We want to add a robotic lawn mower to our range, for family gardens of up to 1,200 m² where a boundary wire is already laid. The owner sets it up once and then leaves it out all season, in sun and rain, and hoses it down now and then, so IP45 please. We'd build 20,000 a year. It should run on 18 V, with 55 W for cutting, and mow for 1.3 hours on a charge. It backs into our existing dock, which gives 21 V and 3 A through two sprung contacts, 56 mm apart and 133 mm above the ground.

Keep it within 720 x 500 x 320 mm and 10.5 kg, so it gets under shrubs and one person can carry it. It must climb 25 degrees. Swath at least 200 mm. Cutting height is set by hand from above, from 30 to 50 mm or wider, in steps of 10 mm or finer. It will drive into trees: it has to notice from any side, and I don't want more than 300 N on whatever it hits. Blade tips stay at least 100 mm in from the outer edge at the sides, and the blades stop within 2 s when someone lifts it or hits the stop button. People will thump that button (take 150 N) and force the height control past its end (take 3 N m).

We're a plastics moulder with our own tool room and an assembly line. Metalwork comes from outside shops, so keep it small and simple. People on the line get a day's training and hand drivers: no shimming, no adjusting, and no plugs that can be swapped.

The designer's answer:

## What the lawn asks for

At 0.49 m/s with a 220 mm swath the mower sweeps 390 m² an hour. Recharging takes about 2.8 h, so a 12-hour day holds some 3.8 h of mowing: 1,480 m², or 1.2 times the lawn.

The cases that size things:
- **Slope:** 8.7 kg × 9.81 × (sin 25° + 0.1 cos 25°) = 44 N.
- **Tree at full speed:** 9.4 kg at the heaviest, less 1.7 kg of floating shell: 7.7 × 0.494² / 2 = 0.94 J.
- **Abuse:** 150 N on the stop button, 3 N m on the height dial.

## Choices that set the layout

| Question | Chosen | Rejected, and why |
|---|---|---|
| Drive | two driven rear wheels, two nose casters | steered axle: cannot turn on the spot at the wire |
| Swath | 220 mm | 280 mm just fits a 500 mm width (280 + 2 × 100), but at equal load per width needs 70 W |
| Blades | three, pivoting on a disc | rigid bar: a stone's shock goes into the 8 mm shaft |
| Sensing a bump | whole shell floats | switch strip on the nose: misses side hits while turning |
| Height control | dial beside the keypad, geared | dial on the centre line: leaves 101 mm of half deck beside its 100 mm scale, and the keypad is 104 wide |
| Sealing | one tub for motors and boards | separate boxes: ten board leads to seal, against three here |

## Blades and their distance from feet

The blades reach a 220 mm circle and the skirt stands 224 mm from the middle, which leaves 114 mm at each side and 110 mm with the shell swung, or 109 mm if a blade is also knocked askew. At 2,900 rpm a 2.6 g blade pulls on its screw with about 22 N. The motor gives 0.18 N m × 304 rad/s = 55 W.

## Height: one dial, one gear, one cam

Three lugs on the motor cup rest on three stepped ramps of a ring round the spindle. Each ramp has less than 120 degrees, but a readable dial wants 40 degrees a step. A 21-tooth pinion on a 63-tooth ring turns the dial's 280 degrees into 93. That gives eight settings, from 25 to 60 mm in steps of 5.

Each step has a level land, so the cutter's weight does not turn the dial back. A leaf spring in notches of the pinion only marks the settings.

The end stop is a rib on the pinion, so 3 N m never reaches the teeth. At 14.1 mm radius it is 213 N on 15 mm², or 14 MPa. The dial's flat is worked harder: 3,000 / (½ × 4.5 × 14.2 × 3) = 31 MPa in ASA.

## Wheels that climb

Each 236 mm wheel needs 44 × 0.118 / 2 = 2.6 N m. The bought 18 V, 20 W gear motor (77:1) is rated at 3 and peaks at 7.

Two 6001 bearings in a moulded housing take the wheel's load, so the gearbox carries little of it. With three times the mower's weight on one wheel (256 N, 39 mm outside the outer bearing, bearings 11 mm apart), the outer bearing sees 256 × 50 / 11 = 1.2 kN.

## A shell that feels the tree

The red shell, bumper and rear panel ride on four coil-spring posts, estimated at 7 N/mm together. Two rubber loops at the nose join in after 5 mm, at an estimated 26 N/mm. The 0.94 J is used up in 11.2 mm: 7 × 11.2 + 26 × 6.2 = 240 N. A shelf on the lid ends the stroke at 12 mm.

A magnet on the shell faces two Hall sensors. A bump signals after 2.5 mm, at about 18 N. The sensors' sum tells front and rear; their difference tells left and right. From behind there are only 5 mm of travel, so the mower reverses at a third of its speed.

## Keeping water out

Fifteen screws outside the seal pull the lid onto a foam ring, squeezed from 5 to 3.6 mm. No screw passes through the lid. The keypad and charging leads cross it through M12 sockets, and the pinion's shaft through an O-ring; the battery has its own socket in the roof of its bay. A membrane lets the tub breathe. The keypad's board is potted in its own tray.

## Materials and processes

At 20,000 a year moulding tools pay for nearly everything. Large walls are 2.8 mm, mostly with 1.5 degrees of draft.

| Pieces | Material | Process |
|---|---|---|
| Shell, bumper, rear panel, hood support, dial, scale ring, stop button, rain block, wheel faces | ASA, for sun | injection moulded |
| Tub, lid, hatch, panel case; deck and hood cover (painted) | ABS | injection moulded; the tub's caster sleeves bored |
| Keypad, comb, wheel caps | PP | injection moulded |
| Window, tail lens | PC | injection moulded |
| Wheels, motor cup, guard | PP-GF30 | injection moulded |
| Axle housings, disc, forks | PA6-GF30 | moulded; housings bored, forks drilled |
| Cam ring, rollers; pinion | PA6; acetal | injection moulded; rollers drilled |
| Buffers, post sockets; tyres; key mat | TPU; TPE; silicone | moulded, tyres onto the wheels |
| Lid seal; hatch gasket | foam | moulded; die cut |
| Axles, ball studs; hub | stainless 303; aluminium 6061 | turned |
| Caster stems | stainless 304 | cold headed |
| Tongue; detent leaf; blades | stainless 304; 301; 420 | stamped, blades hardened and ground |
| Motor plates; charging contacts | galvanised steel; brass | stamped |
| Post and stop springs | stainless 304 | coiled |
| Three boards | FR4 | bought-in process, reflowed |

Motors, battery, bearings, shaft seals, connectors and screws are bought. The pack is 18 V nominal and 7 Ah, from cells of 3.5 Ah. At 126 Wh it is over 100 Wh, so the mowers ship as dangerous goods of class 9.

## Leads, assembly and service

The blade motor's leads loop over its tower to follow 35 mm of travel. The front board's plug has eight poles and the panel's nine, so they cannot be swapped. Like plugs on the motors could be, so the blade, left and right motors' power plugs have three, four and five poles, and their Hall plugs five, six and seven. A wheel motor on the wrong side is caught too: its power lead is 108 mm long, and the way to its socket would be 120.

The plus contact's screws stand 22 mm apart and the minus contact's 26, and their tabs are 6.3 and 4.8 mm wide. The wider receptacle would sit loosely on the narrow tab, but the other one then fits nowhere.

1. Cam ring, pinion and cutter go into the tub. Ribs and timing dots set the mesh.
2. Both wheel bearings are pressed before the gearbox is fitted. Its shaft then slides into the axle, and the set screws are driven through notches in the housing.
3. Casters, boards and leads follow; then the lid is plugged in and screwed down.
4. The shell snaps onto its posts, then the deck goes on, then dial, disc, wheels and battery.

For service the hood cover, deck, hood support and shell come off in turn, and the tub stays shut. The battery comes out through its own hatch.

## Check against the brief

| Target | Verdict |
|---|---|
| 720 x 500 x 320 mm | met: about 641 x 451 x 282 |
| 10.5 kg | to be weighed: 8.7 kg planned; adding up the pieces gives nearer 9.4, which leaves 1.1 kg for all the changes asked for here and below |
| 1,200 m² | to be tested: the sum above needs the full run time and leaves out turns and overlap. On random tracks 1.2 sweeps a day cut some 70% of the lawn, three days 97%; if that leaves tufts, the working day must grow |
| 18 V, 55 W | met by rating: 0.18 N m at 2,900 rpm from an 18 V pack; the motor's heat in its closed cup, where it loses 8 W (3.5 A × 18 V − 55 W), is to be tested |
| 1.3 h | to be tested: the blade motor draws 3.5 A when it gives its 55 W, the wheels about 0.6 A on level ground (9.4 × 9.81 × 0.1 × 0.494 = 4.6 W, at 40%) and the boards 0.4 A. That is 4.5 A × 1.3 h = 5.9 Ah of the pack's 7; 4 Ah would last 0.9 h. A measured run must show whether the rest covers slopes and ageing cells |
| 25 degrees | torque met (2.8 N m at 9.4 kg; 3.1 at 10.5 kg, just over the rated 3 but far under the peak of 7); grip on wet grass to be tested |
| Swath, heights | met: 220 mm (at least 200); 25 to 60 mm (30 to 50) in steps of 5 (10) |
| Tips 100 mm in | met: 109 mm at worst |
| Notices a hit from any side | missed beside the rear wheels: the shell swings about a pin between them, so a push from the side there hardly moves it; met at nose, tail and the bumper's sides. The shell must stand out past the wheels, which are now flush with it, and its tail must move sideways onto sensors of its own; how far has to be worked out, with the blade tips kept 100 mm in, the width within 500 mm, and the charging contacts, which ride on the tail, still meeting the dock's |
| 300 N at a tree | to be tested: 240 N from estimated spring rates, without the shell's own first knock or the wheel motors' rotors, which at 77:1 hold about 0.23 J each. The springs take 1.14 J before the shelf, so the brakes must shed the rotors' share in time, or the stroke must grow; in reverse the posts take 0.09 of 0.10 J and the tongue's hard stop the rest, with up to 0.05 J more from the rotors |
| Blades stop in 2 s | missed for a low lift by the tail, otherwise to be tested: the stop switches, and sensors over the casters, which drop when the nose is lifted, call for an electric brake; lifted by the tail alone, only the tilt sensor can notice, and it must let a 25-degree slope pass, so a low lift is missed. The tail needs a lift sensor that also notices a lift by the hood, which is fixed to the chassis |
| 150 N, 3 N m | to be tested: 75 N on each ledge under the button, up to 150 on one if it is hit at its end; 31 MPa at the dial |
| IP45 | to be tested |
| Sun all season | shown only for ASA; outer PP, PC and TPE pieces need UV-stabilised grades, and the ABS deck and hood cover a UV-resistant paint |
| Boundary wire | open: the coils must suit your wire's signal, which we don't have yet |
| Small, simple metalwork | met: twelve kinds, the longest 93 mm |
| Dock | places met: contacts at 56 and 133 mm, with 16 mm clear between the screw heads on one and 20 on the other. They lie 34 mm ahead of the comb's tips: the dock's drawing must show that it reaches them, and pushes with less than the 18 N of a bump |
| No shimming or adjusting | met: ribs set the gears, shoulders the bearings |
| A day's training, hand drivers | missed for bearings, seals, caster bushes and stems and the lid's two ball studs (pressed), blade inserts (melted in) and potting: these need fixtures, which you have yet to agree to |
| No plugs that can be swapped | met: plugs differ in their poles, charging contacts in their screws and tabs, and a wheel motor on the wrong side cannot reach its power socket. Only the front board's lead has two like ends, and it is wired pin to pin, so either way round is right |

Weak spots, of which I accept only the last:
- With the drives merely cut, the disc would coast whenever the controller is dead. So either stop switch sets a latch on the main board, which cuts the drives and shorts the blade motor's windings without the controller. The main transistor holds itself on, so that a dead controller does not take the latch's power away. The lift sensors reach only the controller, and must set the latch too. This has to be tested with the controller dead.
- The wheels have no holding brake. A mower stopped on a slope can roll away, so both need one, and together these must hold 25 degrees without power. Room for them has to be checked: the motors' backs are only 37 mm apart. None of the changes asked for here or in the table is in the model below yet, and its release waits for all of them.
- At 7 N m the two set screws on each gearbox shaft are the drive's weakest link: 7,000 / (2 × 1.25) = 2.8 kN on each tip if friction gave no help. On a 2.5 mm tip that is 570 MPa, likely to dent the shaft, so the axle's bore needs a flat to match the shaft's, and then a test.
- The detent is light, about 0.01 N m, and the dial's O-ring may mask its click. The leaf must be thicker.
- The controller does not know the cutting height.

design.py (build123d, millimetres) builds the pieces and their assembly, and ends with product, the parts list, where each made piece names the folder of its shop programs. Its other words: bodies: what moves as one, the first standing still; joins: how the copies of a body hold; joints: a tree, each at 0 in the pose drawn; holds_by: the pair that keeps a setting, or hand, or load; lifted: off the floor for this move; stops: copies that meet at the end of a range; couples: gears, screws, belts and cables; followers: pushed along until they touch; rolls: how it runs on the floor; springs: their two ends; cables: drawn only; order: each copy with the way it comes from, and how far; show: about six seconds of the product at work; along: threaded on before the wire is fixed; bends: pressed aside as the other moves; yearly: how many are made in a year; spec: the ratings, loads, sizes and flows of such a product; turn: leaves its place by turning; drives: what moves each axis; unit: two parts of one bought reducer or screw. Part 1 of 4:

FILE: design.py
"""Robotic lawn mower for 1,200 m2. x to its left, y to the rear, origin on the ground under the rear axle."""

import functools
import math
from itertools import accumulate

from build123d import *


# ---------------------------------------------------------------- outside
WALL = 2.8  # of all large mouldings
AXLE_Z = 118
DRAFT = 1.5

# Lines of the red shell's left half, from the nose to the tail: one row a station, one column a line.
# The last three rows run on past the rear edge, where the shell is trimmed.
# The front of each wheel arch is eased to clear the tyre's lugs with the shell pushed back, swung and sunk
SHELL_ROWS = [
    # opening         foot of the arch  crest             shoulder          foot of the band  lip               lower edge
    [(0, -400, 215), (0, -412, 215), (0, -424, 215), (0, -443, 213), (0, -448, 174), (0, -452, 169), (0, -453, 161)],
    [(42, -398, 215), (46, -410, 215), (50, -422, 215), (56, -441, 213), (59, -447, 174), (60, -451, 169), (60, -452, 161)],
    [(72, -393, 216), (79, -404, 216), (85, -416, 215), (100, -433, 213), (106, -440, 175), (108, -444, 170), (108, -445, 162)],
    [(86, -385, 216), (94, -395, 216), (102, -405, 216), (124, -421, 213), (132, -428, 175), (135, -431, 170), (136, -432, 162)],
    [(98, -372, 218), (107, -379, 218), (116, -387, 218), (142, -400, 214), (152, -407, 176), (156, -410, 171), (157, -411, 163)],
    [(109, -353, 220), (119, -358, 220), (129, -363, 220), (155, -376, 217), (168, -383, 180), (172, -385, 175), (173, -386, 165)],
    [(118, -328, 222), (128, -332, 222), (139, -335, 222), (165, -346, 220), (181, -352, 185), (186, -354, 180), (187, -354, 168)],
    [(125, -298, 223), (135, -301, 223), (146, -304, 224), (172, -313, 222), (190, -318, 190), (196, -320, 185), (197, -320, 171)],
    [(132, -245, 223), (141, -246, 224), (152, -248, 225), (179, -250, 224), (197, -250, 198), (205, -250, 193), (206, -250, 177)],
    [(136, -190, 223), (145, -190, 224), (156, -190, 227), (181, -188, 227), (196, -186, 201), (205, -185, 195), (207, -185, 177)],
    [(136, -150, 223), (146, -150, 224), (158, -150, 233), (182, -149, 233), (193, -148, 208), (205, -146, 196), (208, -147, 175)],
    [(135, -118, 223), (145, -120, 224), (159, -120, 241), (182, -120, 240), (194, -120, 222), (207, -121, 212), (219, -128, 175)],
    [(128, -88, 223), (143, -88, 224), (158, -88, 252), (181, -88, 250), (197, -88, 244), (210, -88, 239), (222, -99, 210)],
    [(109, -42, 228), (137, -45, 226), (155, -45, 265), (180, -45, 264), (199, -45, 262), (212, -45, 260), (224, -48, 237)],
    [(98, 5, 232), (128, 5, 229), (149, 5, 270), (178, 5, 270), (199, 5, 269), (213, 5, 267), (225, 5, 245)],
    [(95, 52, 228), (116, 55, 225), (139, 55, 259), (172, 58, 257), (196, 60, 255), (211, 60, 253), (224, 55, 232)],
    [(90, 92, 219), (103, 100, 213), (123, 100, 231), (162, 104, 229), (190, 107, 226), (208, 108, 224), (222, 100, 205)],
    [(70, 114, 211), (84, 152, 186), (104, 156, 190), (150, 156, 187), (184, 152, 190), (205, 150, 190), (219, 134, 166)],
    [(38, 118, 209), (52, 178, 172), (68, 196, 164), (104, 212, 146), (130, 216, 134), (148, 222, 124), (168, 226, 100)],
    [(0, 119, 209), (0, 184, 168), (0, 206, 158), (0, 232, 136), (0, 246, 122), (0, 258, 110), (0, 274, 84)],
]
SHELL_ROUNDS = [3, 2, 2.5, 2.5, 1.5]  # how far each crease is rounded off
SHELL_TAIL = [(0, 142), (110, 141), (207, 130)]  # rear edge from above
SHELL_TAIL_Z = 205  # where the red ends behind the wheel
SEAM = 1.2  # gap between the red shell and the black pieces under it

# The bumper's left half. Its top line is the shell's lower edge; the last rows run on into the wheel opening.
BUMPER_ROWS = [
    # top of the step  foot of the step  skirt, before it is trimmed
    [(0, -453, 149), (0, -462, 139), (0, -466, 20)],
    [(60, -452, 149), (62, -461, 139), (63, -465, 20)],
    [(108, -445, 148), (112, -454, 138), (114, -458, 20)],
    [(136, -432, 147), (142, -440, 136), (145, -443, 20)],
    [(157, -411, 146), (166, -418, 134), (169, -421, 20)],
    [(173, -386, 138), (185, -393, 127), (188, -395, 20)],
    [(188, -354, 121), (202, -360, 110), (205, -361, 20)],
    [(198, -320, 111), (213, -324, 99), (215, -325, 20)],
    [(207, -250, 113), (221, -251, 103), (223, -251, 20)],
    [(208, -185, 117), (222, -185, 107), (224, -185, 20)],
    [(209, -152, 119), (222, -152, 109), (224, -152, 20)],
    [(220, -128, 120), (223, -128, 110), (225, -128, 20)],
    [(223, -96, 120), (224, -96, 110), (226, -96, 20)],
]
BUMPER_LEDGE = 10  # flange under the shell's edge
ARCH_R = 137  # wheel opening in the bumper, about the axle
SKIRT = [(-470, 34), (-390, 31), (-80, 48)]  # lower edge from the side
NOSE_GAP = (104, 140, 57)  # the skirt is higher in the middle of the nose: half width at the top and at the foot, height
NOSE_PANEL = (112, 136, 121, 1.5)  # raised field on the nose: half width at the top and at the foot, top, height

# The deck's lower edge, and the height and crown of its top along the middle.
DECK_EDGE = [(0, -423, 217), (48, -421, 217), (84, -415, 217), (103, -403, 218), (124, -371, 221), (142, -310, 226), (149, -248, 227), (151, -190, 228), (147, -150, 228), (144, -117, 228), (139, -86, 229),
             (124, -60, 234), (111, -40, 247), (106, -19, 262), (105, 5, 271), (105, 40, 273), (105, 90, 270), (102, 112, 268), (86, 131, 267), (66, 141, 266), (36, 142, 267), (0, 142, 267)]
DECK_TOP = [(-440, 219, 3), (-410, 224, 3), (-370, 229, 4), (-320, 233, 3), (-260, 235, 2), (-200, 235, 2), (-140, 235, 2), (-100, 235, 2), (-80, 236, 2), (-60, 242, 2), (-40, 255, 2),
            (-20, 270, 3), (0, 278, 4), (25, 280, 4), (60, 280, 4), (105, 277, 4), (160, 271, 4)]  # y, z, fall 150 to the side
PAD_EDGE = [(0, -103), (30, -102), (54, -99), (71, -88), (78, -66), (78, -30), (78, 20), (78, 70), (76, 95), (68, 109), (53, 114), (28, 115), (0, 115)]
PAD_TOP = [(-120, 249, 10), (-100, 259, 10), (-75, 269, 9), (-45, 277, 8), (-10, 281, 7), (25, 282, 6), (60, 282, 6), (105, 279, 6), (135, 276, 6)]
HOOD_SEAM, HOOD_GAP, HOOD_COVER_T = 6, 0.5, 2.4  # the pad's top is a cover: its seam lies so far inside the pad's edge
CREASE = [(52, -430), (65, -373), (73, -322), (77, -270), (78, -240)]  # shallow grooves in the deck
SUPPORT_ROWS = [
    # floor           rim, under the hood's edge
    [(0, -56, 200), (0, -66, 224)],
    [(60, -56, 200), (70, -66, 224)],
    [(90, -53, 200), (103, -62, 229)],
    [(92, -38, 200), (104, -42, 245)],
    [(87, -19, 200), (101, -20, 262)],
    [(84, 5, 200), (101, 5, 271)],
    [(82, 40, 200), (101, 40, 273)],
    [(80, 72, 200), (101, 89, 270)],
    [(76, 88, 200), (98, 110, 268)],
    [(65, 99, 200), (83, 128, 267)],
    [(50, 104, 200), (65, 137, 266)],
    [(27, 105, 200), (36, 138, 267)],
    [(0, 105, 200), (0, 138, 267)],
]
SUPPORT_Z = SUPPORT_ROWS[0][0][2]

# Rear panel: a leaning, bowed wall with bevelled corners.
REAR_ROWS = [(100, 160, 217, 226), (210, 139, 204, 223)]  # z, y in the middle, x of the corner, x where the bevel ends
REAR_BOW, REAR_BEVEL, REAR_ARCH_R = 1700, 30, 132
PORT = (61, 74, 108, 158, 140.5)  # charging port: half width at its foot and top, foot, top, y of its back
PORT_CREASE = [(93, 106), (135, 168), (195, 182)]  # groove beside the port
LENS_HEIGHTS = (22, 14)  # tail lens in the middle and at its ends
LENS_HALF, LENS_T = 196, 1.8
REAR_TOP = [(0, 188.5), (45, 188.5), (90, 187.5), (125, 198), (160, 200), (LENS_HALF, 203)]  # upper edge, a seam under the shell's
COMB_TEETH, COMB_HALF, COMB_TIP, COMB_FOOT, COMB_ROOT = 16, 214, 175, 63, 90
COMB_LEDGE = (2.5, 94)  # the step along its top, over the teeth: how far it stands out, height
COMB_CHEEK = [(126, 42), (171, 60), (173.5, 63), (145.3, 89), (145, 99.5), (127, 99.5)]  # end plates, from the side

KEYPAD = (-73, -196, 104, 158, 16)  # x, y, width, length, corner
KEYPAD_Z, KEYPAD_T = 237, 2.5
KEYS = [(0, 5, 17), (-24, -4, 13), (-24, 13, 13), (24, -4, 13), (24, 13, 13)]  # from the keypad's middle, diameter
KEY_PROUD = 0.8
WINDOW = (0, 45, 44, 29)
STOP_Y, STOP_SIZE, STOP_TOP = -245, (90, 38, 8), 253
STOP_TRAVEL = 3
RAIN_Y, RAIN_SIZE, RAIN_Z, RAIN_PITCH = -336, (31, 33, 6), (233.2, 236.5), 13
DIAL_X, DIAL_Y = 81, -211
DIAL_D, SCALE_D, DIAL_SEAT, DIAL_FACE, DIAL_TOP, DIAL_BAR = 71, 100, 235.6, 238, 253, 13
DIAL_STEP, DIAL_STEPS = 40, 7  # degrees for 5 mm of cutting height
WHEEL_R, TREAD_R, FACE_R, WHEEL_WIDTH, WHEEL_X = AXLE_Z, 106, 90, 50, 175
LUGS, SPOKES, CAP_D = 12, 5, 36
POCKET_TOP = [(26, 0), (60, 31), (79, 20)]  # half a pocket of the wheel's face: along its middle line, across
POCKET_FOOT = [(40, 0), (61, 20), (74, 13)]
POCKET_DEPTH = 22
LABEL_T = 0.2
NOSE_LABEL = (78, 66, 108)  # half width, foot, top
NOISE_LABEL = ((167, -420), (199, -371), 39, 102)  # ends from above, foot, top
SIDE_LABEL = (-216, -142, 46, 96)  # from y to y, foot, top

# ---------------------------------------------------------------- inside
BIG, SMALL = (4.2, 3.3, 4.6, 8.4), (2.9, 2.3, 3.3, 6)  # tapping screws: size, pilot, clearance hole, boss
TUB = (0, -140, 260, 504, 40)  # at its rim: x, y, width, length, corner
RIM_Z, FLANGE_Z, FLOOR_Z, BAY_Z, STEP_Y = 166, 159.4, 116, 70, -48
GROOVE, FLANGE_W, LID_SEAL = 5, 7.5, (4.4, 5)
LID_Z, DOME_Z = 184, 212
DOME = (0, -166, 104, 150, 30)
LID_SCREWS = [*((s * x, y) for s in (1, -1) for x, y in [(45, -405.5), (128, -390), (143.5, -270), (143.5, -160), (143.5, -60), (143.5, 55), (121, 116)]), (0, 125.5)]
LID_DOWELS, DOWEL_D = [(143.5, -335), (-143.5, -110)], 5
DECK_STUDS, STUD_BOSS = [(50, -350), (-50, -350)], 16.5  # the deck's nose snaps on two ball studs
DECK_REST = (KEYPAD[0], -290, 214)  # a post that takes a blow on the stop button
HOOD_POSTS, HOOD_POST_Z = [(56, 0), (56, 68), (-56, 0), (-56, 68)], 266
HOOD_PEGS, HOOD_HOLE = [(48, -72, 256), (48, 94, 268)], (0, -5, 88, 104, 16)  # the cover's pegs and their seats; the hand hole under it
PEG_GROMMET = (8, 1.5, 5, 12, 1.8)  # hole, panel, bore, flange, its thickness
SUPPORT_POSTS, SUPPORT_SEAT, SUPPORT_HOLE = [(58, -32), (58, 36), (-58, -32), (-58, 36)], 206, (0, 14, 80, 92, 12)
BUMPER_POSTS, BUMPER_POST_Z, BUMPER_MIDDLE = [(98, -423), (160, -302), (168, -192)], 198, -270
REAR_POSTS = [(85, 127, 176), (152, 117, 187)]
COMB_TABS, COMB_TAB_Z, COMB_TAB_T = [(110, 142), (150, 139), (190, 135.3)], 111, 3
COMB_PEG = (COMB_TABS[0][0] - 7, COMB_TABS[0][1], 3)  # x, y, diameter
COMB_SLOT = 2  # by so much its slots are longer than wide
REAR_BUFFER = (84, 120.5, 118)  # its tip meets the tub when the tail is knocked
FLOAT_POSTS, FLOAT_BACK, FLOAT_AHEAD, FLOAT_SWING = [(165, -245), (158, 80)], 12, 5, 0.8  # the shell's travel; the mower reverses at a third of its speed
BUFFER_SCREW, BUFFER_SIZE, BUFFER_Z, BUFFER_WALL, BUFFER_LUG = (72, -401.5), (37, 62), (109, 135), 5.5, 3.5
SHELF_Y = -436.4  # tip of the lid's shelf, which the shell's nose meets if the buffers are overrun
POST_SPRING = (2.5, 16, 30)  # wire, outside, length
POST_SPIGOT, POST_GRIP = POST_SPRING[1] - 2 * POST_SPRING[0] + 0.35, 5  # two coils at each end are wound on, 0.35 tight
POST_FOOT = RIM_Z + WALL
BALL_D, BALL_Z, BALL_NECK, SOCKET_D, STUD_HEX = 10, 210, 6, 15, (14, 3)
BALL_PLAY, SOCKET_LIP, SOCKET_MOUTH = 0.1, 29, (11.4, 13)  # the lip lies so many degrees under the ball's middle; the mouth, inside and outside
SOCKET_Z, SOCKET_BARB = (-4, 3, 4.5, 7), 0.4  # from the ball's middle: mouth, end of the cone, barb, top
GUIDE_Y, GUIDE_D, TONGUE_Z, TONGUE_T, TONGUE_POSTS = 80, 9, 187, 2.28, [(18, 124)]  # the shell sinks 2.3 at full stroke
TONGUE_PLAY, TONGUE_SLOT = 0.3, (-FLOAT_BACK - 2, FLOAT_AHEAD - 0.15)  # the pin never reaches the front end of its slot
GUIDE_TOP = TONGUE_Z + TONGUE_T + TONGUE_PLAY
BUMP_MAGNET, MAGNET_SIZE, MAGNET_BOSS, BUMP_SENSOR = (0, -413, 178), (10, 10), 13.6, (15, -383)
CONTACT_X, CONTACT_Z, CONTACT = 28, 133, (36, 24, 0.76)
CONTACT_PITCH, CONTACT_TAB, TAB_L, CONTACT_BEND, FLAG_BARREL = (22, 26), (6.3, 4.8), 11, 0.8, (8, 9.6)  # pitch of the screws and width of the tab: plus, minus
PANEL_BOARD_Z, BOARD_T, KEY_SWITCH, KEY_GAP = 223.4, 1.6, 5, 0.4
PANEL_TOP = PANEL_BOARD_Z + BOARD_T
COVER, COVER_T, DISPLAY_T = (0, 24, 76, 84, 10.5), 1.7, 6.2  # the window's hood over keys and display
PANEL_VENT, PANEL_VENT_D, PANEL_MEMBRANE = (30, WINDOW[1]), 3, (10, 0.3)  # in the hood's top, sheltered by the keypad
KEY_WELL, MAT_T, MAT_LEGS = (0, 4.5, 65, 34, 5), 1.2, [(12, -8.5), (12, 17.5)]
PANEL_BOARD, POUR_HOLES = (0, 1, 76, 131, 9), [(30, -29), (-30, -29), (0, -58)]  # from the keypad's middle
PANEL_SCREWS = [(s * x, y) for s in (1, -1) for x, y in [(44.6, 50), (44.6, -23), (21, -71.8)]]  # four of them stand round the stop button
CASE_FLOOR, CASE_TOP, CASE_T, CASE_EAR, POTTING_Z = 221, 227.4, 2, (11, 2.5), 227
CASE_POSTS = [(13, 4.5), (33, -13), (33, 22), (30, 58), (21, -40)]
CASE_SPOUT, RAIN_PADS = (0, -29, 212), [(19, -60), (15, -60)]  # where the keypad's lead and the rain sensor's wires leave the case
STOP_PINS, STOP_SWITCHES, STOP_SPRING, STOP_FLANGE, STOP_SEAT, STOP_TOWER = 29, 13, (0.7, 7, 24), 2, 226.5, 10
STOP_RIBS = (1.4, 10, 21)  # under the button's top: thickness, depth, pitch
RAIN_SEAT_Z, TERMINAL = 230.1, (8, 0.75, 17, 4.3)  # ring terminal: ring, thickness, reach, sleeve
PLINTH, PLINTH_Z, BULKHEADS = (0, -15, 76, 38, 12), 196, {"keypad": (-18, -15), "charge": (18, -15)}  # the two sealed sockets stand clear of water on the lid
BULKHEAD, BULKHEAD_PLUG, BULKHEAD_RING = (16, 21, 4, 15), (5, 45), (16, 1.2)  # M12 socket: thread, flange, its thickness, tail; its plug: depth in the socket, length
KEYPAD_LEAD_D, RAIN_LEAD_D = 5, 1.6
VENT, VENT_D = (38, 27), 6  # over the buzzer
SCREW_RING, SCREW_SEAT = (4.5, 1.2), (7, 0.95)  # O-ring round each of the blade motor's screws, and its recess
LEAD_GRIPS = {"blade phases": (9, -78, 144, 4), "blade halls": (-9, -78, 144, 3), "nose ahead": (-104, -240, 137, 4), "nose behind": (-104, -125, 137, 4)}  # x, y, z, lead

BATTERY = (148, 67, 40)  # 5S2P pack of 18650 cells
BAY = (0, 62.5, 176, 70, 4)
BATTERY_X, BAY_TOP, BAY_HOLE, BAY_SOCKET, BAY_PLUG_Z = 12.5, 114, (-76, 80), (9, 19, 106, 126), 99
HATCH_SCREWS = [(s * x, BAY[1] + v * y) for s in (1, -1) for v in (1, -1) for x, y in [(100, 24.5), (33, 42.8)]]
GASKET, GASKET_T, GASKET_GAP, BATTERY_PAD = (0.3, 4.3), 3, 2, (60, 15, 3)  # the gasket lies from and to so far outside the bay
MAIN_BOARD, MAIN_Z, MAIN_SCREWS = (0, 15, 190, 110), 143, [(88, -33), (65, 62), (-88, -33), (-65, 62)]
FRONT_BOARD, FRONT_Z, FRONT_SCREWS = (0, -365, 216, 42), 162, [(78, -362), (-78, -362)]
VH, XH = (3.96, 8.5, 9.4), (2.5, 5.8, 7)  # JST: pitch, depth, height
CONNECTORS = {"Two-pole": (2, VH), "Blade power": (3, VH), "Left power": (4, VH), "Right power": (5, VH), "Blade Hall": (5, XH), "Left Hall": (6, XH), "Right Hall": (7, XH),
              "Battery": (6, VH), "Signal": (8, XH), "Panel": (9, XH)}  # poles, series; spare poles stay empty and keep the motors' plugs from being swapped
PLUG_PROUD = 4
MAIN_SOCKETS = {  # kind, x, y, turn
    "left phases": ("Left power", 56, -32, 0), "blade phases": ("Blade power", 9, -32, 0), "right phases": ("Right power", -58, -32, 0), "battery": ("Battery", -42, 61, 0),
    "left halls": ("Left Hall", 34, -32, 0), "blade halls": ("Blade Hall", -9, -32, 0), "right halls": ("Right Hall", -34, -32, 0),
    "front": ("Signal", -88, 0, 90), "panel": ("Panel", -88, 31.25, 90), "charge": ("Two-pole", 0, 61, 0)}  # the panel's ninth pole is empty: it keeps its plug and the front one from being swapped
FRONT_SOCKET = ("Signal", -30, -352, 0)

# Wheel drive, measured from the middle of the mower outward.
GEARBOX_D, GEARBOX_L, WHEEL_MOTOR_L, GEAR_RATIO = 42, 50, 52, 77
GEARBOX_PCD, GEARBOX_SPIGOT, SHAFT_D, SHAFT_FLAT, SHAFT_L = 35, 25, 8, 3, 17
PLATE_D, PLATE_T, PLATE_PCD, PLATE_TURN = 60, 2.66, 51, 45
SPIGOT_X, PAD_X, HOUSING_T, NOSE_X = 123, 142, 3, 174.5
SPIGOT_D, PAD_PCD, PAD_BORE_L = 62, 84, 22
KEY_NOTCH = (8, 138, 3)  # in the spigot, for the set screws' driver: width, end (short of the O-ring's seat), corner
PLATE_PILOT, BOSS_CORE = 13, (3.6, 7)  # the plate screws' bosses: depth of the pilot; coring from the flange, diameter and depth
RING_SEAT, RING_LEAD = (SPIGOT_D + 3.1, 2.8), (1.3, 20)  # for the housing's O-ring: diameter, depth; its lead-in: length, angle
GEARBOX_X = SPIGOT_X - PLATE_T
BEARING = (12, 28, 8)  # 6001
BEARING_X = (146, 157)
CIRCLIP_X, SEAL_X = BEARING_X[1] + BEARING[2], 167
AXLE_START, AXLE_COLLAR, AXLE_FLATS, AXLE_THREAD, AXLE_END, AXLE_AF, SET_SCREWS = 124, 16, 178, 204, 217, 9, (128, 134)
WHEEL_BACK, WHEEL_HUB, RIM_R, FACE_Z, FACE_T, FACE_SCREW_R, FACE_SCREW_Z = 3, 29.1, 102, 49, 2.2, 50, 30
CAP_FINGERS, CAP_SLIT, CAP_SKIRT = 6, 1.5, 11

# Cutter and its height setting, drawn at the highest setting.
MODULE, PINION_TEETH, CAM_TEETH, GEAR_Z = 2, 21, 63, (120, 128)
SPINDLE_Y = DIAL_Y + math.sqrt((MODULE * (PINION_TEETH + CAM_TEETH) / 2) ** 2 - DIAL_X ** 2)
MESH_ANGLE = math.degrees(math.atan2(DIAL_Y - SPINDLE_Y, DIAL_X))
CUT_HIGH, CUT_LOW, CUT_WIDTH = 60, 25, 220
LIFT = CUT_HIGH - CUT_LOW
DIAL_TURN = DIAL_STEP * DIAL_STEPS
CAM_TURN = DIAL_TURN * PINION_TEETH / CAM_TEETH
FLOOR_TOP = FLOOR_Z + WALL
CAM_LAND = (-2.5, 1.5)  # at each setting the lugs rest on a level step, degrees
TOWER_D, TOWER_BORE, TOWER_Z, COLLAR_H = 83, 75.2, 188, 9
CUFFS, CUFF_H, CLAMP_R = ((36.5, 2.6), (40.15, 3)), 7, 39  # the bellows on the cup and on the tub: radius, wall; the guard squeezes the lower cuff
CUP_D, CUP_Z, LUG_W, LUG_R, LUG_Z, LUG_ANGLES = 75.6, (89, 186), 5, 47, 181, (30, 150, 270)
CREST_Z = 187
BLADE_MOTOR, MOTOR_Z, MOTOR_PCD, GUARD_PCD = (57, 62), 99, 38, 65
HUB_Z, HUB_FLANGE, HUB_BOSS, HUB_PILOT, HUB_PCD, HUB_SET_Z = (68, 71, 77, 88), 44, 20, 14, 32, 82.5
HUB_DRILL, HUB_HOLE, SPINDLE_FLAT, SPINDLE_TAP = 7.8, 4.3, 8, 10  # the shaft bottoms in the hub, and a screw in its end holds the hub on
DISC_R, DISC_Z, BLADE, BLADE_HOLE, BLADE_EYE, BLADE_BEVEL = 92, CUT_HIGH + 1, (35, 18, 0.61), 5.4, 8.5, 20
PIVOT_R = math.sqrt((CUT_WIDTH / 2) ** 2 - (BLADE[1] / 2) ** 2) - BLADE[0] + BLADE_EYE
GUARD_R, GUARD_TEETH = 118, 36
PINION_SHAFT, PINION_COLLAR, PINION_CORE, JOURNAL = 14, 18.6, (9.4, 4.6), (12, 150)  # the pinion's own shaft comes up through the lid; journal: diameter, top
DIAL_BOSS_Z, DIAL_STUB, DIAL_FLAT, STUB_Z = 205, 12, 2, (208, 224)  # the dial fits its flatted stub one way only
DIAL_HUB, DIAL_FLANGE, DIAL_FLOOR, RING_PEGS = 17, 77, 234, (30, 160, 270)
DETENT_R, DETENT_DEPTH, DETENT_SCREWS = 14, 1.5, (4.5, 13.5)
STOP_RIB, CAM_RIB = 7, (51, 2.2)  # half the angle of the rib under the pinion; the rib under the cam: radius, thickness
LEAF_T, LEAF_W, LEAF_BEND = 0.61, 7, 2.5
LEAF_PATH = [(19, 0), (20, -6), (3, -45), (3, 45)]  # straights from the root to the tip, and their slopes

CASTER_X, CASTER_Y, TRAIL, ROLLER_R, ROLLER_W, CASTER_DROP = 100, -362, 25, 40, 30, 5
STEM_D, STEM_RUN, STEM_Z, STEM_COLLAR = 10, 9.9, (84, 159), (16, 100, 103)
SLEEVE_BORE, SLEEVE_Z, STEM_CAP = 12, (104, 146), (17.2, 1.2, 141, 160.9)  # cap: bore, wall, foot, top
CLIP_Z = SLEEVE_Z[1] + 1 + CASTER_DROP
FORK_W, FORK_T, FORK_CROWN, FORK_FRONT, FORK_SEAT, ROLLER_PIN = 39.8, 3.4, 87, -13, 9.9, 8


# ---------------------------------------------------------------- lofting and other helpers
UP, SIDES = Vector(0, 0, 1), (1, -1)
ABOVE, BELOW, AHEAD, BEHIND = (0, 0, 1), (0, 0, -1), (0, -1, 0), (0, 1, 0)


def lean(height, angle=DRAFT):
    return abs(height) * math.tan(math.radians(angle))


def polar(radius, angle, x=0, y=0):
    return x + radius * math.cos(math.radians(angle)), y + radius * math.sin(math.radians(angle))


def both(places):
    """Each place on the left, then each on the right."""
    return [*places, *((-x, *rest) for x, *rest in places)]


def lines_of(rows):
    return [[Vector(p) for p in line] for line in zip(*rows)]


def spacing(lines):
    """Running length along the stations, averaged over the lines."""
    return [0, *accumulate(sum((line[i + 1] - line[i]).length for line in lines) / len(lines) for i in range(len(lines[0]) - 1))]


def headings(line, run):
    """The line's direction at each station; it crosses the middle of the mower squarely."""
    rates = [(b - a) / (v - u) for a, b, u, v in zip(line, line[1:], run, run[1:])]
    inner = [(a * (w - v) + b * (v - u)) / (w - u) for a, b, u, v, w in zip(rates, rates[1:], run, run[1:], run[2:])]
    first, last = (Vector(math.copysign(r.length, r.X), 0, 0) if abs(p.X) < 1e-6 else r for p, r in ((line[0], rates[0]), (line[-1], rates[-1])))
    return [first, *inner, last]


def curve(line, run):
    ways = headings(line, run)
    return Edge.make_spline(line, [ways[0], ways[-1]], parameters=run, scale=False)


def inset(lines, depth, run):
    """The lines of a parallel skin, depth further in. They are listed from the top down."""
    moved = []
    for k, line in enumerate(lines):
        row = []
        for i, way in enumerate(headings(line, run)):
            normals = [(lines[j + 1][i] - lines[j][i]).cross(way).normalized() for j in (k - 1, k) if 0 <= j < len(lines) - 1]
            row.append(line[i] - (normals[0] + normals[-1]) * (depth / (1 + normals[0].dot(normals[-1]))))
        moved.append(row)
    return moved


def inward(line, depth, run, rise=0):
    """One line moved in on the level, and up."""
    return [p - Vector(way.Y, -way.X, 0).normalized() * depth + UP * rise for p, way in zip(line, headings(line, run))]


def bands(lines, rounds):
    """The strips of a skin: flat ones from line to line, and a rounded one along each crease."""
    strips, last = [], lines[0]
    for before, line, after, size in zip(lines, lines[1:], lines[2:], rounds):
        if size:
            a, b = ([p + (q - p) * min(size / (q - p).length, 0.35) for p, q in zip(line, other)] for other in (before, after))
            strips += [[last, a], [a, [(u + v + p * 2) / 4 for u, v, p in zip(a, b, line)], b]]
            last = b
        else:
            strips.append([last, line])
            last = line
    return strips + [[last, lines[-1]]]


def strip_face(strip, run):
    return Shell.make_loft([Wire([curve(line, run)]) for line in strip], ruled=len(strip) == 2).face()


def skin(strips, run, *closing):
    """The solid that these strips enclose, with their mirror images and the closing faces."""
    faces = [strip_face(strip, run) for strip in strips] + list(closing)
    return Solid(Shell(faces + [face.mirror(Plane.YZ) for face in faces])).fix()


def capped(lines, run, rounds=None):
    """A full body through closed lines, of which the first and the last are level."""
    caps = [Face(Wire([curve(line, run), Edge.make_line(line[-1], line[0])])) for line in (lines[0], lines[-1])]
    return skin(bands(lines, rounds or [0] * len(lines)), run, *caps).clean()


def walled(outer, inner, run, rounds):
    """A wall between two skins. Open ends are closed."""
    out, back = bands(outer, rounds), bands(inner, rounds)
    rims = [[outer[0], inner[0]], [outer[-1], inner[-1]]]
    ends = []
    if abs(outer[0][-1].X) > 1e-6:
        ends = [Face.make_surface_from_curves(*(strip_face(strip, run).edges().sort_by(lambda e: (e @ 0.5 - strip[0][-1]).length)[0] for strip in pair)) for pair in zip(out, back)]
    return skin(out + back + rims, run, *ends)


def level(line, z):
    return [Vector(p.X, p.Y, z) for p in line]


def crowned(rows, drop=0):
    """All that lies under a crowned top, or under one that is parallel to it and drop further in."""
    spine = [Vector(0, y, z) for y, z, _ in rows]
    run = spacing([spine])
    ways = [(spine[min(k + 1, len(spine) - 1)] - spine[max(k - 1, 0)]).normalized() for k in range(len(spine))]
    spine = [p + Vector(0, w.Z, -w.Y) * drop for p, w in zip(spine, ways)]
    lines = [[p + Vector(x, 0, -fall * (x / 150) ** 2) for p, (*_, fall) in zip(spine, rows)] for x in (-180, 0, 180)]
    top = Shell.make_loft([Wire([Edge.make_spline(line, parameters=run)]) for line in lines]).face()
    return Solid.extrude(top, (0, 0, -130))


def height(shape, x, y, top=True):
    """Where a plumb line meets the shape."""
    hits = [p.Z for p, _ in shape.find_intersection_points(Axis((x, y, 0), (0, 0, 1)))]
    return max(hits) if top else min(hits)


def outline(points, radius=0):
    wire = Wire.make_polygon(points)
    return wire.fillet_2d(radius, wire.vertices()) if radius else wire


def slab(points, way):
    return Solid.extrude(Face(outline(points)), way)


def block(x0, x1, y0, y1, z0, z1):
    return Solid.make_box(abs(x1 - x0), abs(y1 - y0), abs(z1 - z0), Plane((min(x0, x1), min(y0, y1), min(z0, z1))))


def tapered(x, y, width, length, radius, z0, z1, angle=DRAFT):
    """A rounded rectangle at z0 that narrows toward z1 (widens, if the angle is negative)."""
    def section(z, less):
        a, b = width / 2 - less, length / 2 - less
        return outline([(x - a, y - b, z), (x + a, y - b, z), (x + a, y + b, z), (x - a, y + b, z)], max(radius - less, 0.3) if radius else 0)
    return Solid.make_loft([section(z0, 0), section(z1, lean(z1 - z0, angle))], ruled=True)


def peg(x, y, diameter, z0, z1, angle=1):
    """A round post of that diameter at z0 that narrows toward z1 (widens, if the angle is negative)."""
    place = Plane((x, y, z0), x_dir=(1, 0, 0), z_dir=(0, 0, math.copysign(1, z1 - z0)))
    if not angle:
        return Solid.make_cylinder(diameter / 2, abs(z1 - z0), place)
    return Solid.make_cone(diameter / 2, diameter / 2 - lean(z1 - z0, angle), abs(z1 - z0), place)


def rod(start, way, diameter, length, angle=0):
    """The same along any direction."""
    return peg(0, 0, diameter, 0, length, angle).moved(Plane(start, z_dir=way).location)


def gusset(start, foot_end, top_end, foot, top, thickness=2.2):
    """A drafted rib along x, whose far edge slopes."""
    return Solid.make_loft([outline([(start, -w, z), (end, -w, z), (end, w, z), (start, w, z)]) for end, z, w in ((foot_end, foot, thickness / 2), (top_end, top, thickness / 2 - lean(top - foot, 0.7)))], ruled=True)


def pilot(x, y, screw, mouth, end):
    """The cored hole for a tapping screw."""
    return peg(x, y, screw[1], mouth, end, 0.6)


def turned(profile):
    """A body of revolution about z, from (radius, z) corners."""
    return Solid.revolve(Face(outline([(r, 0, z) for r, z in profile])), 360, Axis.Z)


def sector(profile, start, end):
    """The same between two angles."""
    return Solid.revolve(Face(outline([(r, 0, z) for r, z in profile])), end - start, Axis.Z).rotate(Axis.Z, start)


def grown(plan, by):
    x, y, width, length, radius = plan
    return x, y, width + 2 * by, length + 2 * by, max(radius + by, 0.5)


def border(plan, inner, outer, z0, z1):
    """A plumb band round a plan, from inner to outer outside it."""
    return tapered(*grown(plan, outer), z0, z1, 0).cut(tapered(*grown(plan, inner), z0, z1, 0))


def hanging(shape, x, y, diameter, foot, bore, seat=0):
    """A boss from the underside of a sloping wall down to foot, and its cored hole; seat is the depth of a plain seat in its mouth."""
    (low, _), (high, normal) = sorted(shape.find_intersection_points(Axis((x or 0.1, y, 0), (0, 0, 1))), key=lambda hit: hit[0].Z)[-2:]
    boss = peg(x, y, diameter, foot, high.Z + diameter, -0.6).split(Plane((low + high) / 2, z_dir=normal), Keep.BOTTOM)
    hole = peg(x, y, bore - 1.6 * bool(seat), foot, high.Z + diameter, 0.6).split(Plane(low, z_dir=normal), Keep.BOTTOM)
    return boss, hole.fuse(peg(x, y, bore, foot, foot + seat, 0)) if seat else hole


def pillar(x, y, back, top, screw):
    """A tall screw boss on a floor whose far side is at back, cored from there; and its holes."""
    boss = screw[3]
    neck = top - 3.5 * screw[0] - 2
    shapes = [peg(x, y, boss, top, neck - 1, -1), peg(x, y, boss + 3, neck + 1.5, back + 1, -1)]
    return shapes, [pilot(x, y, screw, top, neck + 1.8), peg(x, y, boss - 1.5, neck - 0.5, back - 1, -1)]


def well(x, y, back, top, screw=BIG):
    """A hollow tower whose roof takes a screw from below; and its holes."""
    return [peg(x, y, 14.4, top, back + 1, -1)], [peg(x, y, 9.8, top - WALL, back - 1, -1), peg(x, y, screw[2], top + 1, top - WALL - 1, 0)]


def gear_outline(teeth, turn):
    """Involute teeth, 20 degrees, with 0.3 of backlash in the pair; the first tooth points along turn."""
    pitch = MODULE * teeth / 2
    base, root, tip = pitch * math.cos(math.radians(20)), pitch - 1.25 * MODULE, pitch + MODULE
    unwound = lambda r: math.tan(a := math.acos(min(base / r, 1))) - a
    half = lambda r: math.degrees((math.pi * MODULE / 2 - 0.15) / (2 * pitch) + unwound(pitch) - unwound(r))
    start, edges = max(base, root), []
    for k in range(teeth):
        at = lambda r, side, more=0: polar(r, turn + (k + more) * 360 / teeth + side * half(r))
        for side in (-1, 1):
            edges.append(Edge.make_three_point_arc(at(start, side), at(pitch, side), at(tip, side)))
            if start > root:
                edges.append(Edge.make_line(at(root, side), at(start, side)))
        edges += [Edge.make_line(at(tip, -1), at(tip, 1)), Edge.make_line(at(root, 1), at(root, -1, 1))]
    return Face(Wire(edges))


def around(shape, angles):
    return [shape.rotate(Axis.Z, angle) for angle in angles]


def evenly(count, first=0):
    return [first + 360 * k / count for k in range(count)]


def facing(x, y, z, way):
    """The place of a screw whose head looks that way."""
    return Plane((x, y, z), z_dir=way).location


def names(piece, *numbers):
    """Copies by their numbers; one number counts up from 1."""
    return [f"{piece}-{k}" for k in (range(1, numbers[0] + 1) if len(numbers) == 1 else numbers)]


# ---------------------------------------------------------------- the skin
def tail_cutter():
    """All that lies behind the shell's rear edge."""
    edge = [Vector(x, y, 0) for x, y in SHELL_TAIL]
    edge.append(edge[-1] + (edge[-1] - edge[-2]) * 0.4)
    run = spacing([edge])
    rear = curve(edge, run)
    half = Face(Wire([rear, *Wire.make_polygon([edge[-1], (edge[-1].X, 300, 0), (0, 300, 0), edge[0]], close=False).edges()]))
    half = Solid.extrude(half.moved(Pos(0, lean(SHELL_TAIL_Z - 60, 4), 60)), (0, -lean(200, 4), 200))
    corner = block(201, 240, 84, 200, 60, SHELL_TAIL_Z)
    return [half, half.mirror(Plane.YZ)], [corner, corner.mirror(Plane.YZ)]


@functools.cache
def shell_skin():
    outer = lines_of(SHELL_ROWS)
    run = spacing(outer)
    inner = inset(outer, WALL, run)
    inner[0] = inward(inner[0], 1.5, run)
    behind, corners = tail_cutter()
    return walled(outer, inner, run, SHELL_ROUNDS).cut(*behind).cut(*corners).solid()


def bumper_lines():
    shell, count = lines_of(SHELL_ROWS), len(BUMPER_ROWS)
    edge, run = shell[-1][:count], spacing(shell)[:count]
    return [inward(edge, BUMPER_LEDGE, run, -SEAM), inward(edge, 1, run, -SEAM), *lines_of(BUMPER_ROWS)], run


def bumper_patch(near, far):
    """A layer over the bumper's skirt, from near to far outside its face."""
    lines, run = bumper_lines()
    return walled(inset(lines[-2:], -far, run), inset(lines[-2:], -near, run), run, [])


def wheel_opening(side):
    return rod((side * 190, 0, AXLE_Z), (side, 0, 0), 2 * ARCH_R - 1.5, 120, -DRAFT)


@functools.cache
def bumper_skin():
    """The bumper before its wheel openings."""
    outer, run = bumper_lines()
    inner = inset(outer, WALL, run)
    inner[0] = [p - UP * WALL for p in outer[0]]
    top, foot, z, proud = NOSE_PANEL
    field = Solid.make_loft([outline([(-foot - d, y, 25), (foot + d, y, 25), (top + d, y, z + d), (-top - d, y, z + d)], 8) for y, d in ((-475, -6), (-425, 6))], ruled=True)
    top, foot, z = NOSE_GAP
    under = slab([(-240, y, h) for y, h in [*SKIRT, (SKIRT[-1][0], 0), (SKIRT[0][0], 0)]], (480, 0, 0))
    gap = Solid.extrude(Face(outline([(-foot - 14, -480, 22), (foot + 14, -480, 22), (top, -480, z), (-top, -480, z)], 5)), (0, 70, 0))
    return walled(outer, inner, run, [0, 1.5, 1.5]).fuse(bumper_patch(-WALL / 2, proud) & field).cut(under).cut(gap).solid()


def pad_body(depth):
    edge = [Vector(x, y, 0) for x, y in PAD_EDGE]
    run = spacing([edge])
    roof, deck = crowned(PAD_TOP), crowned(DECK_TOP)
    top = [Vector(p.X, p.Y, height(roof, p.X, p.Y)) for p in edge]
    foot = [Vector(p.X, p.Y, min(height(deck, p.X, p.Y - 4), p.Z - 14)) for p in top]
    lines = [inward(level(edge, 292), 13, run), inward(top, 8, run, 4), inward(top, 0, run, -3), inward(foot, -1.5, run, 4), inward(foot, -7, run, -1), inward(foot, -12, run, -6), inward(level(edge, 215), -13, run)]
    if depth:
        lines = [inward(line, depth * a, run, -depth * b) for line, a, b in zip(lines, (1, 1, 1, 1, 0.8, 0.8, 0.8), (0, 0.3, 0.4, 0.4, 0.7, 0.7, 1))]
    return capped(lines, run, [0, 2, 2, 0, 0]) & crowned(PAD_TOP, depth and depth + HOOD_COVER_T)


def within_seam(depth, angle):
    """A prism that lies depth inside the pad's edge at its top, and narrows upward (widens, if the angle is negative)."""
    edge = [Vector(x, y, 0) for x, y in PAD_EDGE]
    run, roof = spacing([edge]), crowned(PAD_TOP)
    top = [Vector(p.X, p.Y, height(roof, p.X, p.Y)) for p in edge]
    high, low = depth + lean(8, angle), depth - lean(8, angle)
    return capped([inward(level(edge, 295), high, run), inward(top, high, run, 8), inward(top, low, run, -8), inward(level(edge, 240), low, run)], run)


@functools.cache
def deck_body(depth=0):
    """Deck and hood as a full body; with a depth, the room inside them."""
    edge = [Vector(p) for p in DECK_EDGE]
    run = spacing([edge])
    lines = [inward(level(edge, 300), 17 + depth, run), inward(edge, 14 + depth, run, 14 - depth), inward(edge, 0.4 + depth, run, 2.5 - depth / 2)]
    if depth:
        lines += [inward(level(edge, 185), depth - 2, run)]
    else:
        lines += [edge, inward(edge, 5, run), inward(level(edge, 205), 7, run)]
    return (capped(lines, run) & crowned(DECK_TOP, depth)).fuse(pad_body(depth)).solid()


@functools.cache
def deck_skin():
    top = crowned(DECK_TOP)
    sections = []
    for x, y in CREASE:
        z = height(top, x, y)
        sections.append(outline([(x - 1.2, y, z + 1), (x, y, z - 0.8), (x + 8, y, z + 1)]))
    groove = Solid.make_loft(sections)
    return deck_body().cut(deck_body(WALL)).cut(groove, groove.mirror(Plane.YZ)).solid()


@functools.cache
def support_skin():
    floor, rim = lines_of(SUPPORT_ROWS)
    run = spacing([floor, rim])
    lip, inside, sole = inward(rim, 0.05, run, -2.2), inward(rim, WALL + 0.4, run), inward(floor, WALL - 0.6, run, WALL)
    caps = [Face(Wire([curve(line, run), Edge.make_line(line[-1], line[0])])) for line in (floor, sole)]
    return skin(bands([floor, lip, rim, inside, sole], [0, 0, 0]), run, *caps).clean()


def rear_y(x, z):
    (z0, y0, *_), (z1, y1, *_) = REAR_ROWS
    return y0 + (y1 - y0) * (z - z0) / (z1 - z0) - x * x / (2 * REAR_BOW)


def rear_body(depth):
    """All that lies ahead of the rear panel's face, or of one that is depth further in."""
    sections = []
    for (z, y, corner, end), past in zip(REAR_ROWS, (-1, 1)):
        z += past * (10 + depth)
        corner, side = (corner - 0.5 * depth, rear_y(corner, z) - depth), (end - 1.1 * depth + 0.1 * (end - corner) * depth, rear_y(corner, z) - REAR_BEVEL - 3.5 * depth)
        bow = Edge.make_three_point_arc((corner[0], corner[1], z), (0, rear_y(0, z) - depth, z), (-corner[0], corner[1], z))
        sections.append(Wire([bow, *Wire.make_polygon([(-corner[0], corner[1], z), (-side[0], side[1], z), (side[0], side[1], z), (corner[0], corner[1], z)], close=False).edges()]))
    return Solid.make_loft(sections, ruled=True)


def from_behind(half, y0, y1, radius=0, angle=0):
    """A prism along y, from the left half of its outline in x and z. With an angle it narrows toward y1."""
    points = [*half, *((-x, z) for x, z in reversed(half) if x)]
    near = outline([(x, y0, z) for x, z in points], radius)
    if not angle:
        return Solid.extrude(Face(near), (0, y1 - y0, 0))
    size, less = near.bounding_box(), lean(y1 - y0, angle)
    middle = size.center().Z
    far = [(x * (1 - 2 * less / size.size.X), y1, middle + (z - middle) * (1 - 2 * less / size.size.Z)) for x, z in points]
    return Solid.make_loft([near, outline(far, radius)], ruled=True)


# ---------------------------------------------------------------- floating shell
def make_shell():
    wall = shell_skin()
    bosses = [hanging(wall, x, y, BIG[3], z, BIG[1]) for x, y, z in both([*((x, y, BUMPER_POST_Z) for x, y in BUMPER_POSTS), *REAR_POSTS])]
    bosses += [hanging(wall, x, y, BIG[3], TONGUE_Z + TONGUE_T, BIG[1]) for x, y in both(TONGUE_POSTS)]
    bosses += [hanging(wall, x, y, SOCKET_D + 3.6, BALL_Z - 5, SOCKET_D, 12) for x, y in both(FLOAT_POSTS)]
    bosses.append(hanging(wall, *BUMP_MAGNET[:2], MAGNET_BOSS, BUMP_MAGNET[2], MAGNET_SIZE[0] + 0.15, MAGNET_SIZE[1]))
    webs = around(gusset(MAGNET_BOSS / 2 - 1, 26, MAGNET_BOSS / 2 + 1, height(wall, 0.1, BUMP_MAGNET[1]) - WALL / 2, LID_Z + 4, 1.9), (0, 180))
    with BuildPart() as shell:
        add(wall)
        add([boss for boss, _ in bosses])
        add([web.moved(Pos(*BUMP_MAGNET[:2])) for web in webs])  # they brace the magnet's boss, which ends the swing
        add([hole for _, hole in bosses], mode=Mode.SUBTRACT)
    return shell.part


@functools.cache
def bumper_blank():
    """The bumper with its screw towers, before the wheel openings."""
    lines, run = bumper_lines()
    ledge, solids, holes = curve(lines[0], run), [], []
    for x, y in BUMPER_POSTS:
        way = Vector(x, y - BUMPER_MIDDLE, 0).normalized()  # each tab points at the middle of the bumper
        root = ledge.closest_points(Face(outline([Vector(x, y, z) + way * reach for reach, z in ((0, 150), (60, 150), (60, 200), (0, 200))])))[0]
        across, middle = ledge.tangent_at(root), Vector(x, y, root.Z)
        corners = [root + way * 3 + across * 14, root + way * 3 - across * 14, middle - way * 9 - across * 8.5, middle - way * 9 + across * 8.5]
        tower, bores = well(x, y, root.Z - 1.5, BUMPER_POST_Z)
        solids += [slab([p - UP * 1.5 for p in corners], (0, 0, 3)), *tower]
        holes += bores
    with BuildPart() as blank:
        add(bumper_skin())
        add(solids + [s.mirror(Plane.YZ) for s in solids])
        add(holes + [s.mirror(Plane.YZ) for s in holes], mode=Mode.SUBTRACT)
    return blank.part


def make_bumper():
    with BuildPart() as bumper:
        add(bumper_blank())
        add([wheel_opening(1), wheel_opening(-1)], mode=Mode.SUBTRACT)
    return bumper.part


def port_body(depth):
    foot, top, z0, z1, back = PORT
    return from_behind([(foot + depth, z0 - depth), (top + depth, z1 + depth)], 165, back - depth, 5 + depth, 3)


def rear_lug_holes():
    """A seat for each of the shell's bosses, and the screw's hole under it."""
    return [turned([(0, z - 5), (BIG[2] / 2 - 0.05, z - 5), (BIG[2] / 2, z), (BIG[3] / 2 + 0.15, z), (BIG[3] / 2 + 0.55, z + 1.5), (BIG[3] / 2 + 1, z + 30), (0, z + 30)]).moved(Pos(x, y)) for x, y, z in both(REAR_POSTS)]

@functools.cache
def rear_blank():
    """The rear panel before the holes in its lugs."""
    top, foot, back = REAR_TOP, REAR_ROWS[0][0], PORT[4]
    edge = SHELL_TAIL_Z - SEAM
    with BuildPart() as panel:
        add(rear_body(0))
        add(rear_body(WALL).cut(port_body(WALL)), mode=Mode.SUBTRACT)
        add(port_body(0), mode=Mode.SUBTRACT)
        add(from_behind([(240, foot), (240, edge - 1), (top[-1][0] + 8, edge - 1), *top[::-1]], 60, 180), mode=Mode.INTERSECT)
        add([rod((side * 180, 0, AXLE_Z), (side, 0, 0), 2 * REAR_ARCH_R, 60) for side in (1, -1)], mode=Mode.SUBTRACT)
        # lugs under the shell's bosses, bosses for the comb and for the contacts
        for x, y, z in both(REAR_POSTS):
            ends = [(half, v, math.copysign(lean(v - y, 0.55), v - y)) for half, v in ((10, rear_y(x, z) - 1.4), (7.5, y - 7))]
            add(Solid.make_loft([outline([(x - half, v, z + 1.2 + more), (x + half, v, z + 1.2 + more), (x + half, v, z - WALL - more), (x - half, v, z - WALL - more)]) for half, v, more in ends], ruled=True))
        for x, y in both(COMB_TABS):
            add(rod((x, y, COMB_TAB_Z), (0, 1, 0), SMALL[3] + 1.4, rear_y(x, COMB_TAB_Z) - y - 1.4, -1))
            add(rod((x, y, COMB_TAB_Z), (0, 1, 0), SMALL[1], rear_y(x, COMB_TAB_Z) - y - 2.6, 0.6), mode=Mode.SUBTRACT)
        for x, y, size in both([COMB_PEG]):
            add(rod((x, y - COMB_TAB_T, COMB_TAB_Z), (0, 1, 0), size - 0.2, rear_y(x, COMB_TAB_Z) - y + COMB_TAB_T - 1.4, -1.5))
        for x, y, z in both([REAR_BUFFER]):
            root = rear_y(x, z) - 1.6
            add([web.moved(facing(x, root, z, (0, -1, 0))) for web in around(tapered(0, 0, 10, 2.1, 0, 0, root - y, 0.6), (0, 90))])
        for x, pitch in zip((CONTACT_X, -CONTACT_X), CONTACT_PITCH):
            for u in (x - pitch / 2, x + pitch / 2):
                add(rod((u, back - 1, CONTACT_Z), (0, -1, 0), SMALL[3], 10, 1))
                add(rod((u, back + 1, CONTACT_Z), (0, -1, 0), SMALL[1], 10.7, 0.6), mode=Mode.SUBTRACT)
            add(block(x - 4.5, x + 4.5, back - 4, back + 1, CONTACT_Z + CONTACT[1] / 2 - 0.5, CONTACT_Z + CONTACT[1] / 2 + 3.5), mode=Mode.SUBTRACT)
        line = [Vector(x, rear_y(x, z) + 0.8, z) for x, z in PORT_CREASE]
        grooves = [rod(a, b - a, 3, (b - a).length) for a, b in zip(line, line[1:])] + [Solid.make_sphere(1.6, Plane(p, x_dir=(0, 1, 0), z_dir=(0, 0, 1))) for p in line]
        add(grooves + [g.mirror(Plane.YZ) for g in grooves], mode=Mode.SUBTRACT)
    return panel.part


def make_rear_panel():
    with BuildPart() as panel:
        add(rear_blank())
        add(rear_lug_holes(), mode=Mode.SUBTRACT)
    return panel.part


def make_tail_lens():
    top = [(x, z - 0.5) for x, z in REAR_TOP]
    foot = [(x, z - LENS_HEIGHTS[0] + (LENS_HEIGHTS[0] - LENS_HEIGHTS[1] + 2) * (x / LENS_HALF) ** 2) for x, z in top]
    with BuildPart() as lens:
        add(from_behind([*foot[1:], *top[:0:-1]], 125, 160))
        add(rear_body(-LENS_T), mode=Mode.INTERSECT)
        add(rear_body(-0.1), mode=Mode.SUBTRACT)
    return lens.part


def comb_hole(x, y, size, slot):
    """A drafted hole through a tab, longer than wide by slot."""
    depth = y - 120
    width = size + 2 * lean(depth, 1)
    with BuildPart() as hole:
        with BuildSketch(Plane((x, y + 0.5 - depth, COMB_TAB_Z), x_dir=(1, 0, 0), z_dir=BEHIND)):
            if slot:
                SlotOverall(width + slot, width)
            else:
                Circle(width / 2)
        extrude(amount=depth, taper=1)
    return hole.part.solid()


def comb_holes():
    """The rear panel's left peg places the comb. The right peg and the six screws stand in slots, since the two plastics shrink and swell differently."""
    x, y, size = COMB_PEG
    return [comb_hole(x, y, size + 0.2, 0), comb_hole(-x, y, size + 0.2, COMB_SLOT), *(comb_hole(u, v, SMALL[2], COMB_SLOT) for u, v in both(COMB_TABS))]


@functools.cache
def comb_blank():
    """The comb before the holes in its tabs."""
    top, half, (out, step) = REAR_ROWS[0][0] - 0.5, COMB_HALF, COMB_LEDGE

    def bowed(points):
        """A section in y and z, carried along the rear panel's bow."""
        axis = Axis((0, rear_y(0, top) - REAR_BOW, 0), (0, 0, 1))
        span = math.degrees(math.asin((half + 6) / REAR_BOW))
        bar = Solid.revolve(Face(outline([(0, rear_y(0, top) + y, z) for y, z in points])).rotate(axis, -span), 2 * span, axis)
        return bar & slab([(x, 100, z) for x, z in [(half, top + 1), (half + 1.1, COMB_FOOT - 1), (-half - 1.1, COMB_FOOT - 1), (-half, top + 1)]], (0, 80, 0))

    with BuildPart() as comb:
        add(bowed([(-19, top), (-1, top), (-0.8, step), (out - 0.8, step - 0.8), (out, COMB_FOOT), (out - 2.6, COMB_FOOT), (out - 3.5, step - WALL - 0.5), (-3.7, step - WALL), (-3.9, top - WALL), (-19, top - WALL)]))
        pitch = 2 * half / (COMB_TEETH - 1)
        root = lambda x: rear_y(x, top) + out - 1.6
        for x in (k * pitch - half for k in range(COMB_TEETH)):
            steps = ((1.8, COMB_TIP, COMB_FOOT), (1.75, COMB_TIP - 0.1, COMB_FOOT + 2), (1.1, root(x) + 2.5, COMB_ROOT))
            add(Solid.make_loft([outline([(x - w, root(x), z), (x + w, root(x), z), (x + w, y, z), (x - w, y, z)]) for w, y, z in steps], ruled=True))
        for side in (1, -1):
            add(Solid.make_loft([outline([(side * (half + u + 0.03 * (top - z)), y, z) for y, z in COMB_CHEEK]) for u in (-0.8, 1.4)], ruled=True))
            inner = half - 3 * pitch  # the three outer bays are floored
            add(slab([(side * x, y, COMB_FOOT) for x, y in [(inner, root(inner) + 0.5), (half, root(half) + 0.5), (half, COMB_TIP - 3), (inner, COMB_TIP - 3)]], (0, 0, 2.4)))
        for x, y in both(COMB_TABS):
            more = lean(top - 1 - COMB_TAB_Z, 0.6)
            add(Solid.make_loft([outline([(x - w, y - COMB_TAB_T - d, z), (x + w, y - COMB_TAB_T - d, z), (x + w, y + d, z), (x - w, y + d, z)]) for w, d, z in ((12.5, more, top - 1), (11, -more / 2, COMB_TAB_Z + 6))], ruled=True))
    return comb.part


def make_comb():
    with BuildPart() as comb:
        add(comb_blank())
        add(comb_holes(), mode=Mode.SUBTRACT)
    return comb.part


def make_contact(k):
    """The plus (k = 0) or the minus contact. Lies in x and y; its spade tab bends up from the far edge."""
    width, length, t = CONTACT
    edge = length / 2 + 1
    with BuildPart() as contact:
        with BuildSketch():
            RectangleRounded(width, length, 3)
            with GridLocations(CONTACT_PITCH[k], 1, 2, 1):
                Circle(SMALL[2] / 2, mode=Mode.SUBTRACT)
        extrude(amount=t)
        add(bent_strip([(2, 0), (TAB_L, 90)], t, CONTACT_BEND, CONTACT_TAB[k]).rotate(Axis.Z, 90).moved(Pos(0, edge - 2, 0)))
    return contact.part


def make_receptacle(k):
    """Flag receptacle for the plus (k = 0) or the minus contact's tab, which comes in along +z; its lead leaves along +x."""
    (out, z), half = FLAG_BARREL, CONTACT_TAB[k] / 2 + 0.75
    with BuildPart() as receptacle:
        add([block(-half, half, -1.4, 1.4, 0, z), rod((-half, 0, z), (1, 0, 0), 3.4, out + half)])
        add(block(0.65 - half, half - 0.65, 0.02 - CONTACT[2] / 2, CONTACT[2] / 2 - 0.02, 0, 7.9), mode=Mode.SUBTRACT)
    return receptacle.part


def strip_corners(path, t, radius):
    """Both edges of a bent strip from the side: for each straight its two ends on the underside, and its normal."""
    at, ends = Vector(), []
    for k, (length, slope) in enumerate(path):
        way = Vector(1, 0, 0).rotate(Axis.Y, -slope)
        normal = Vector(-way.Z, 0, way.X)
        if k:
            at += (ends[-1][2] - normal) * (radius + t if slope > path[k - 1][1] else -radius)
        ends.append((at, at + way * length, normal))
        at = at + way * length
    return ends


def bent_strip(path, t, radius, width):
    """A strip along x with its underside starting at the origin."""
    ends, edges = strip_corners(path, t, radius), []
    for lift in (0, t):
        edges += [Edge.make_line(a + n * lift, b + n * lift) for a, b, n in ends]
        edges += [Edge.make_tangent_arc(b + n * lift, b - a, c + m * lift) for (a, b, n), (c, _, m) in zip(ends, ends[1:])]
    edges += [Edge.make_line(p, p + n * t) for p, n in ((ends[0][0], ends[0][2]), ends[-1][1:])]
    return Solid.extrude(Face(Wire(edges)).moved(Pos(0, -width / 2, 0)), (0, width, 0))


def tongue_outline():
    (x, y), reach = TONGUE_POSTS[0], GUIDE_D / 2 - TONGUE_SLOT[0] + 6
    return [(-11, -reach), (11, -reach), (x + 7, y - GUIDE_Y - 6), (x + 7, y - GUIDE_Y + 6), (-x - 7, y - GUIDE_Y + 6), (-x - 7, y - GUIDE_Y - 6)]


def make_tongue():
    with BuildPart() as tongue:
        with BuildSketch() as plate:
            Polygon(*tongue_outline(), align=None)
            fillet(plate.vertices(), 4)
            SlotCenterPoint((0, sum(TONGUE_SLOT) / 2), (0, TONGUE_SLOT[1]), GUIDE_D + 0.4, mode=Mode.SUBTRACT)
            with Locations(*((x, y - GUIDE_Y) for x, y in both(TONGUE_POSTS))):
                Circle(BIG[2] / 2, mode=Mode.SUBTRACT)
        extrude(amount=TONGUE_T)
    return tongue.part


def make_post_socket():
    """Rubber socket that snaps over a post's ball. Its top seats on the ledge in its boss, a barb round its roof holds it there, and its cone leaves the lip room to open.
    Its mouth lets the stud lean 25 degrees; the ball's middle is the origin."""
    r, ball = SOCKET_D / 2 + 0.03, BALL_D / 2 + BALL_PLAY
    mouth, cone, barb, top = SOCKET_Z
    lip = polar(ball, -SOCKET_LIP)
    with BuildPart() as socket:
        with BuildSketch(Plane.XZ):
            with BuildLine():
                Polyline(lip, *((d / 2, mouth) for d in SOCKET_MOUTH), (r, cone), (r, barb), (r + SOCKET_BARB, barb), (r - 0.2, top), (0, top), (0, ball))
                RadiusArc((0, ball), lip, ball)
            make_face()
        revolve(axis=Axis.Z)
    return socket.part


STUD_SEAT, STUD_SHANK = POST_FOOT + POST_SPRING[2] - BALL_Z, POST_SPIGOT - 0.3  # a knurl brings the shank up to the spigot's size
STUD_PROFILE = [(BALL_NECK / 2, -math.sqrt(BALL_D ** 2 - BALL_NECK ** 2) / 2), (BALL_NECK / 2, STUD_SEAT + STUD_HEX[1] + 1), (BALL_NECK / 2 + 1, STUD_SEAT + STUD_HEX[1]),
                (STUD_SHANK / 2, STUD_SEAT), (STUD_SHANK / 2, STUD_SEAT - POST_GRIP), (STUD_SHANK / 2 - 0.7, STUD_SEAT - POST_GRIP - 1)]
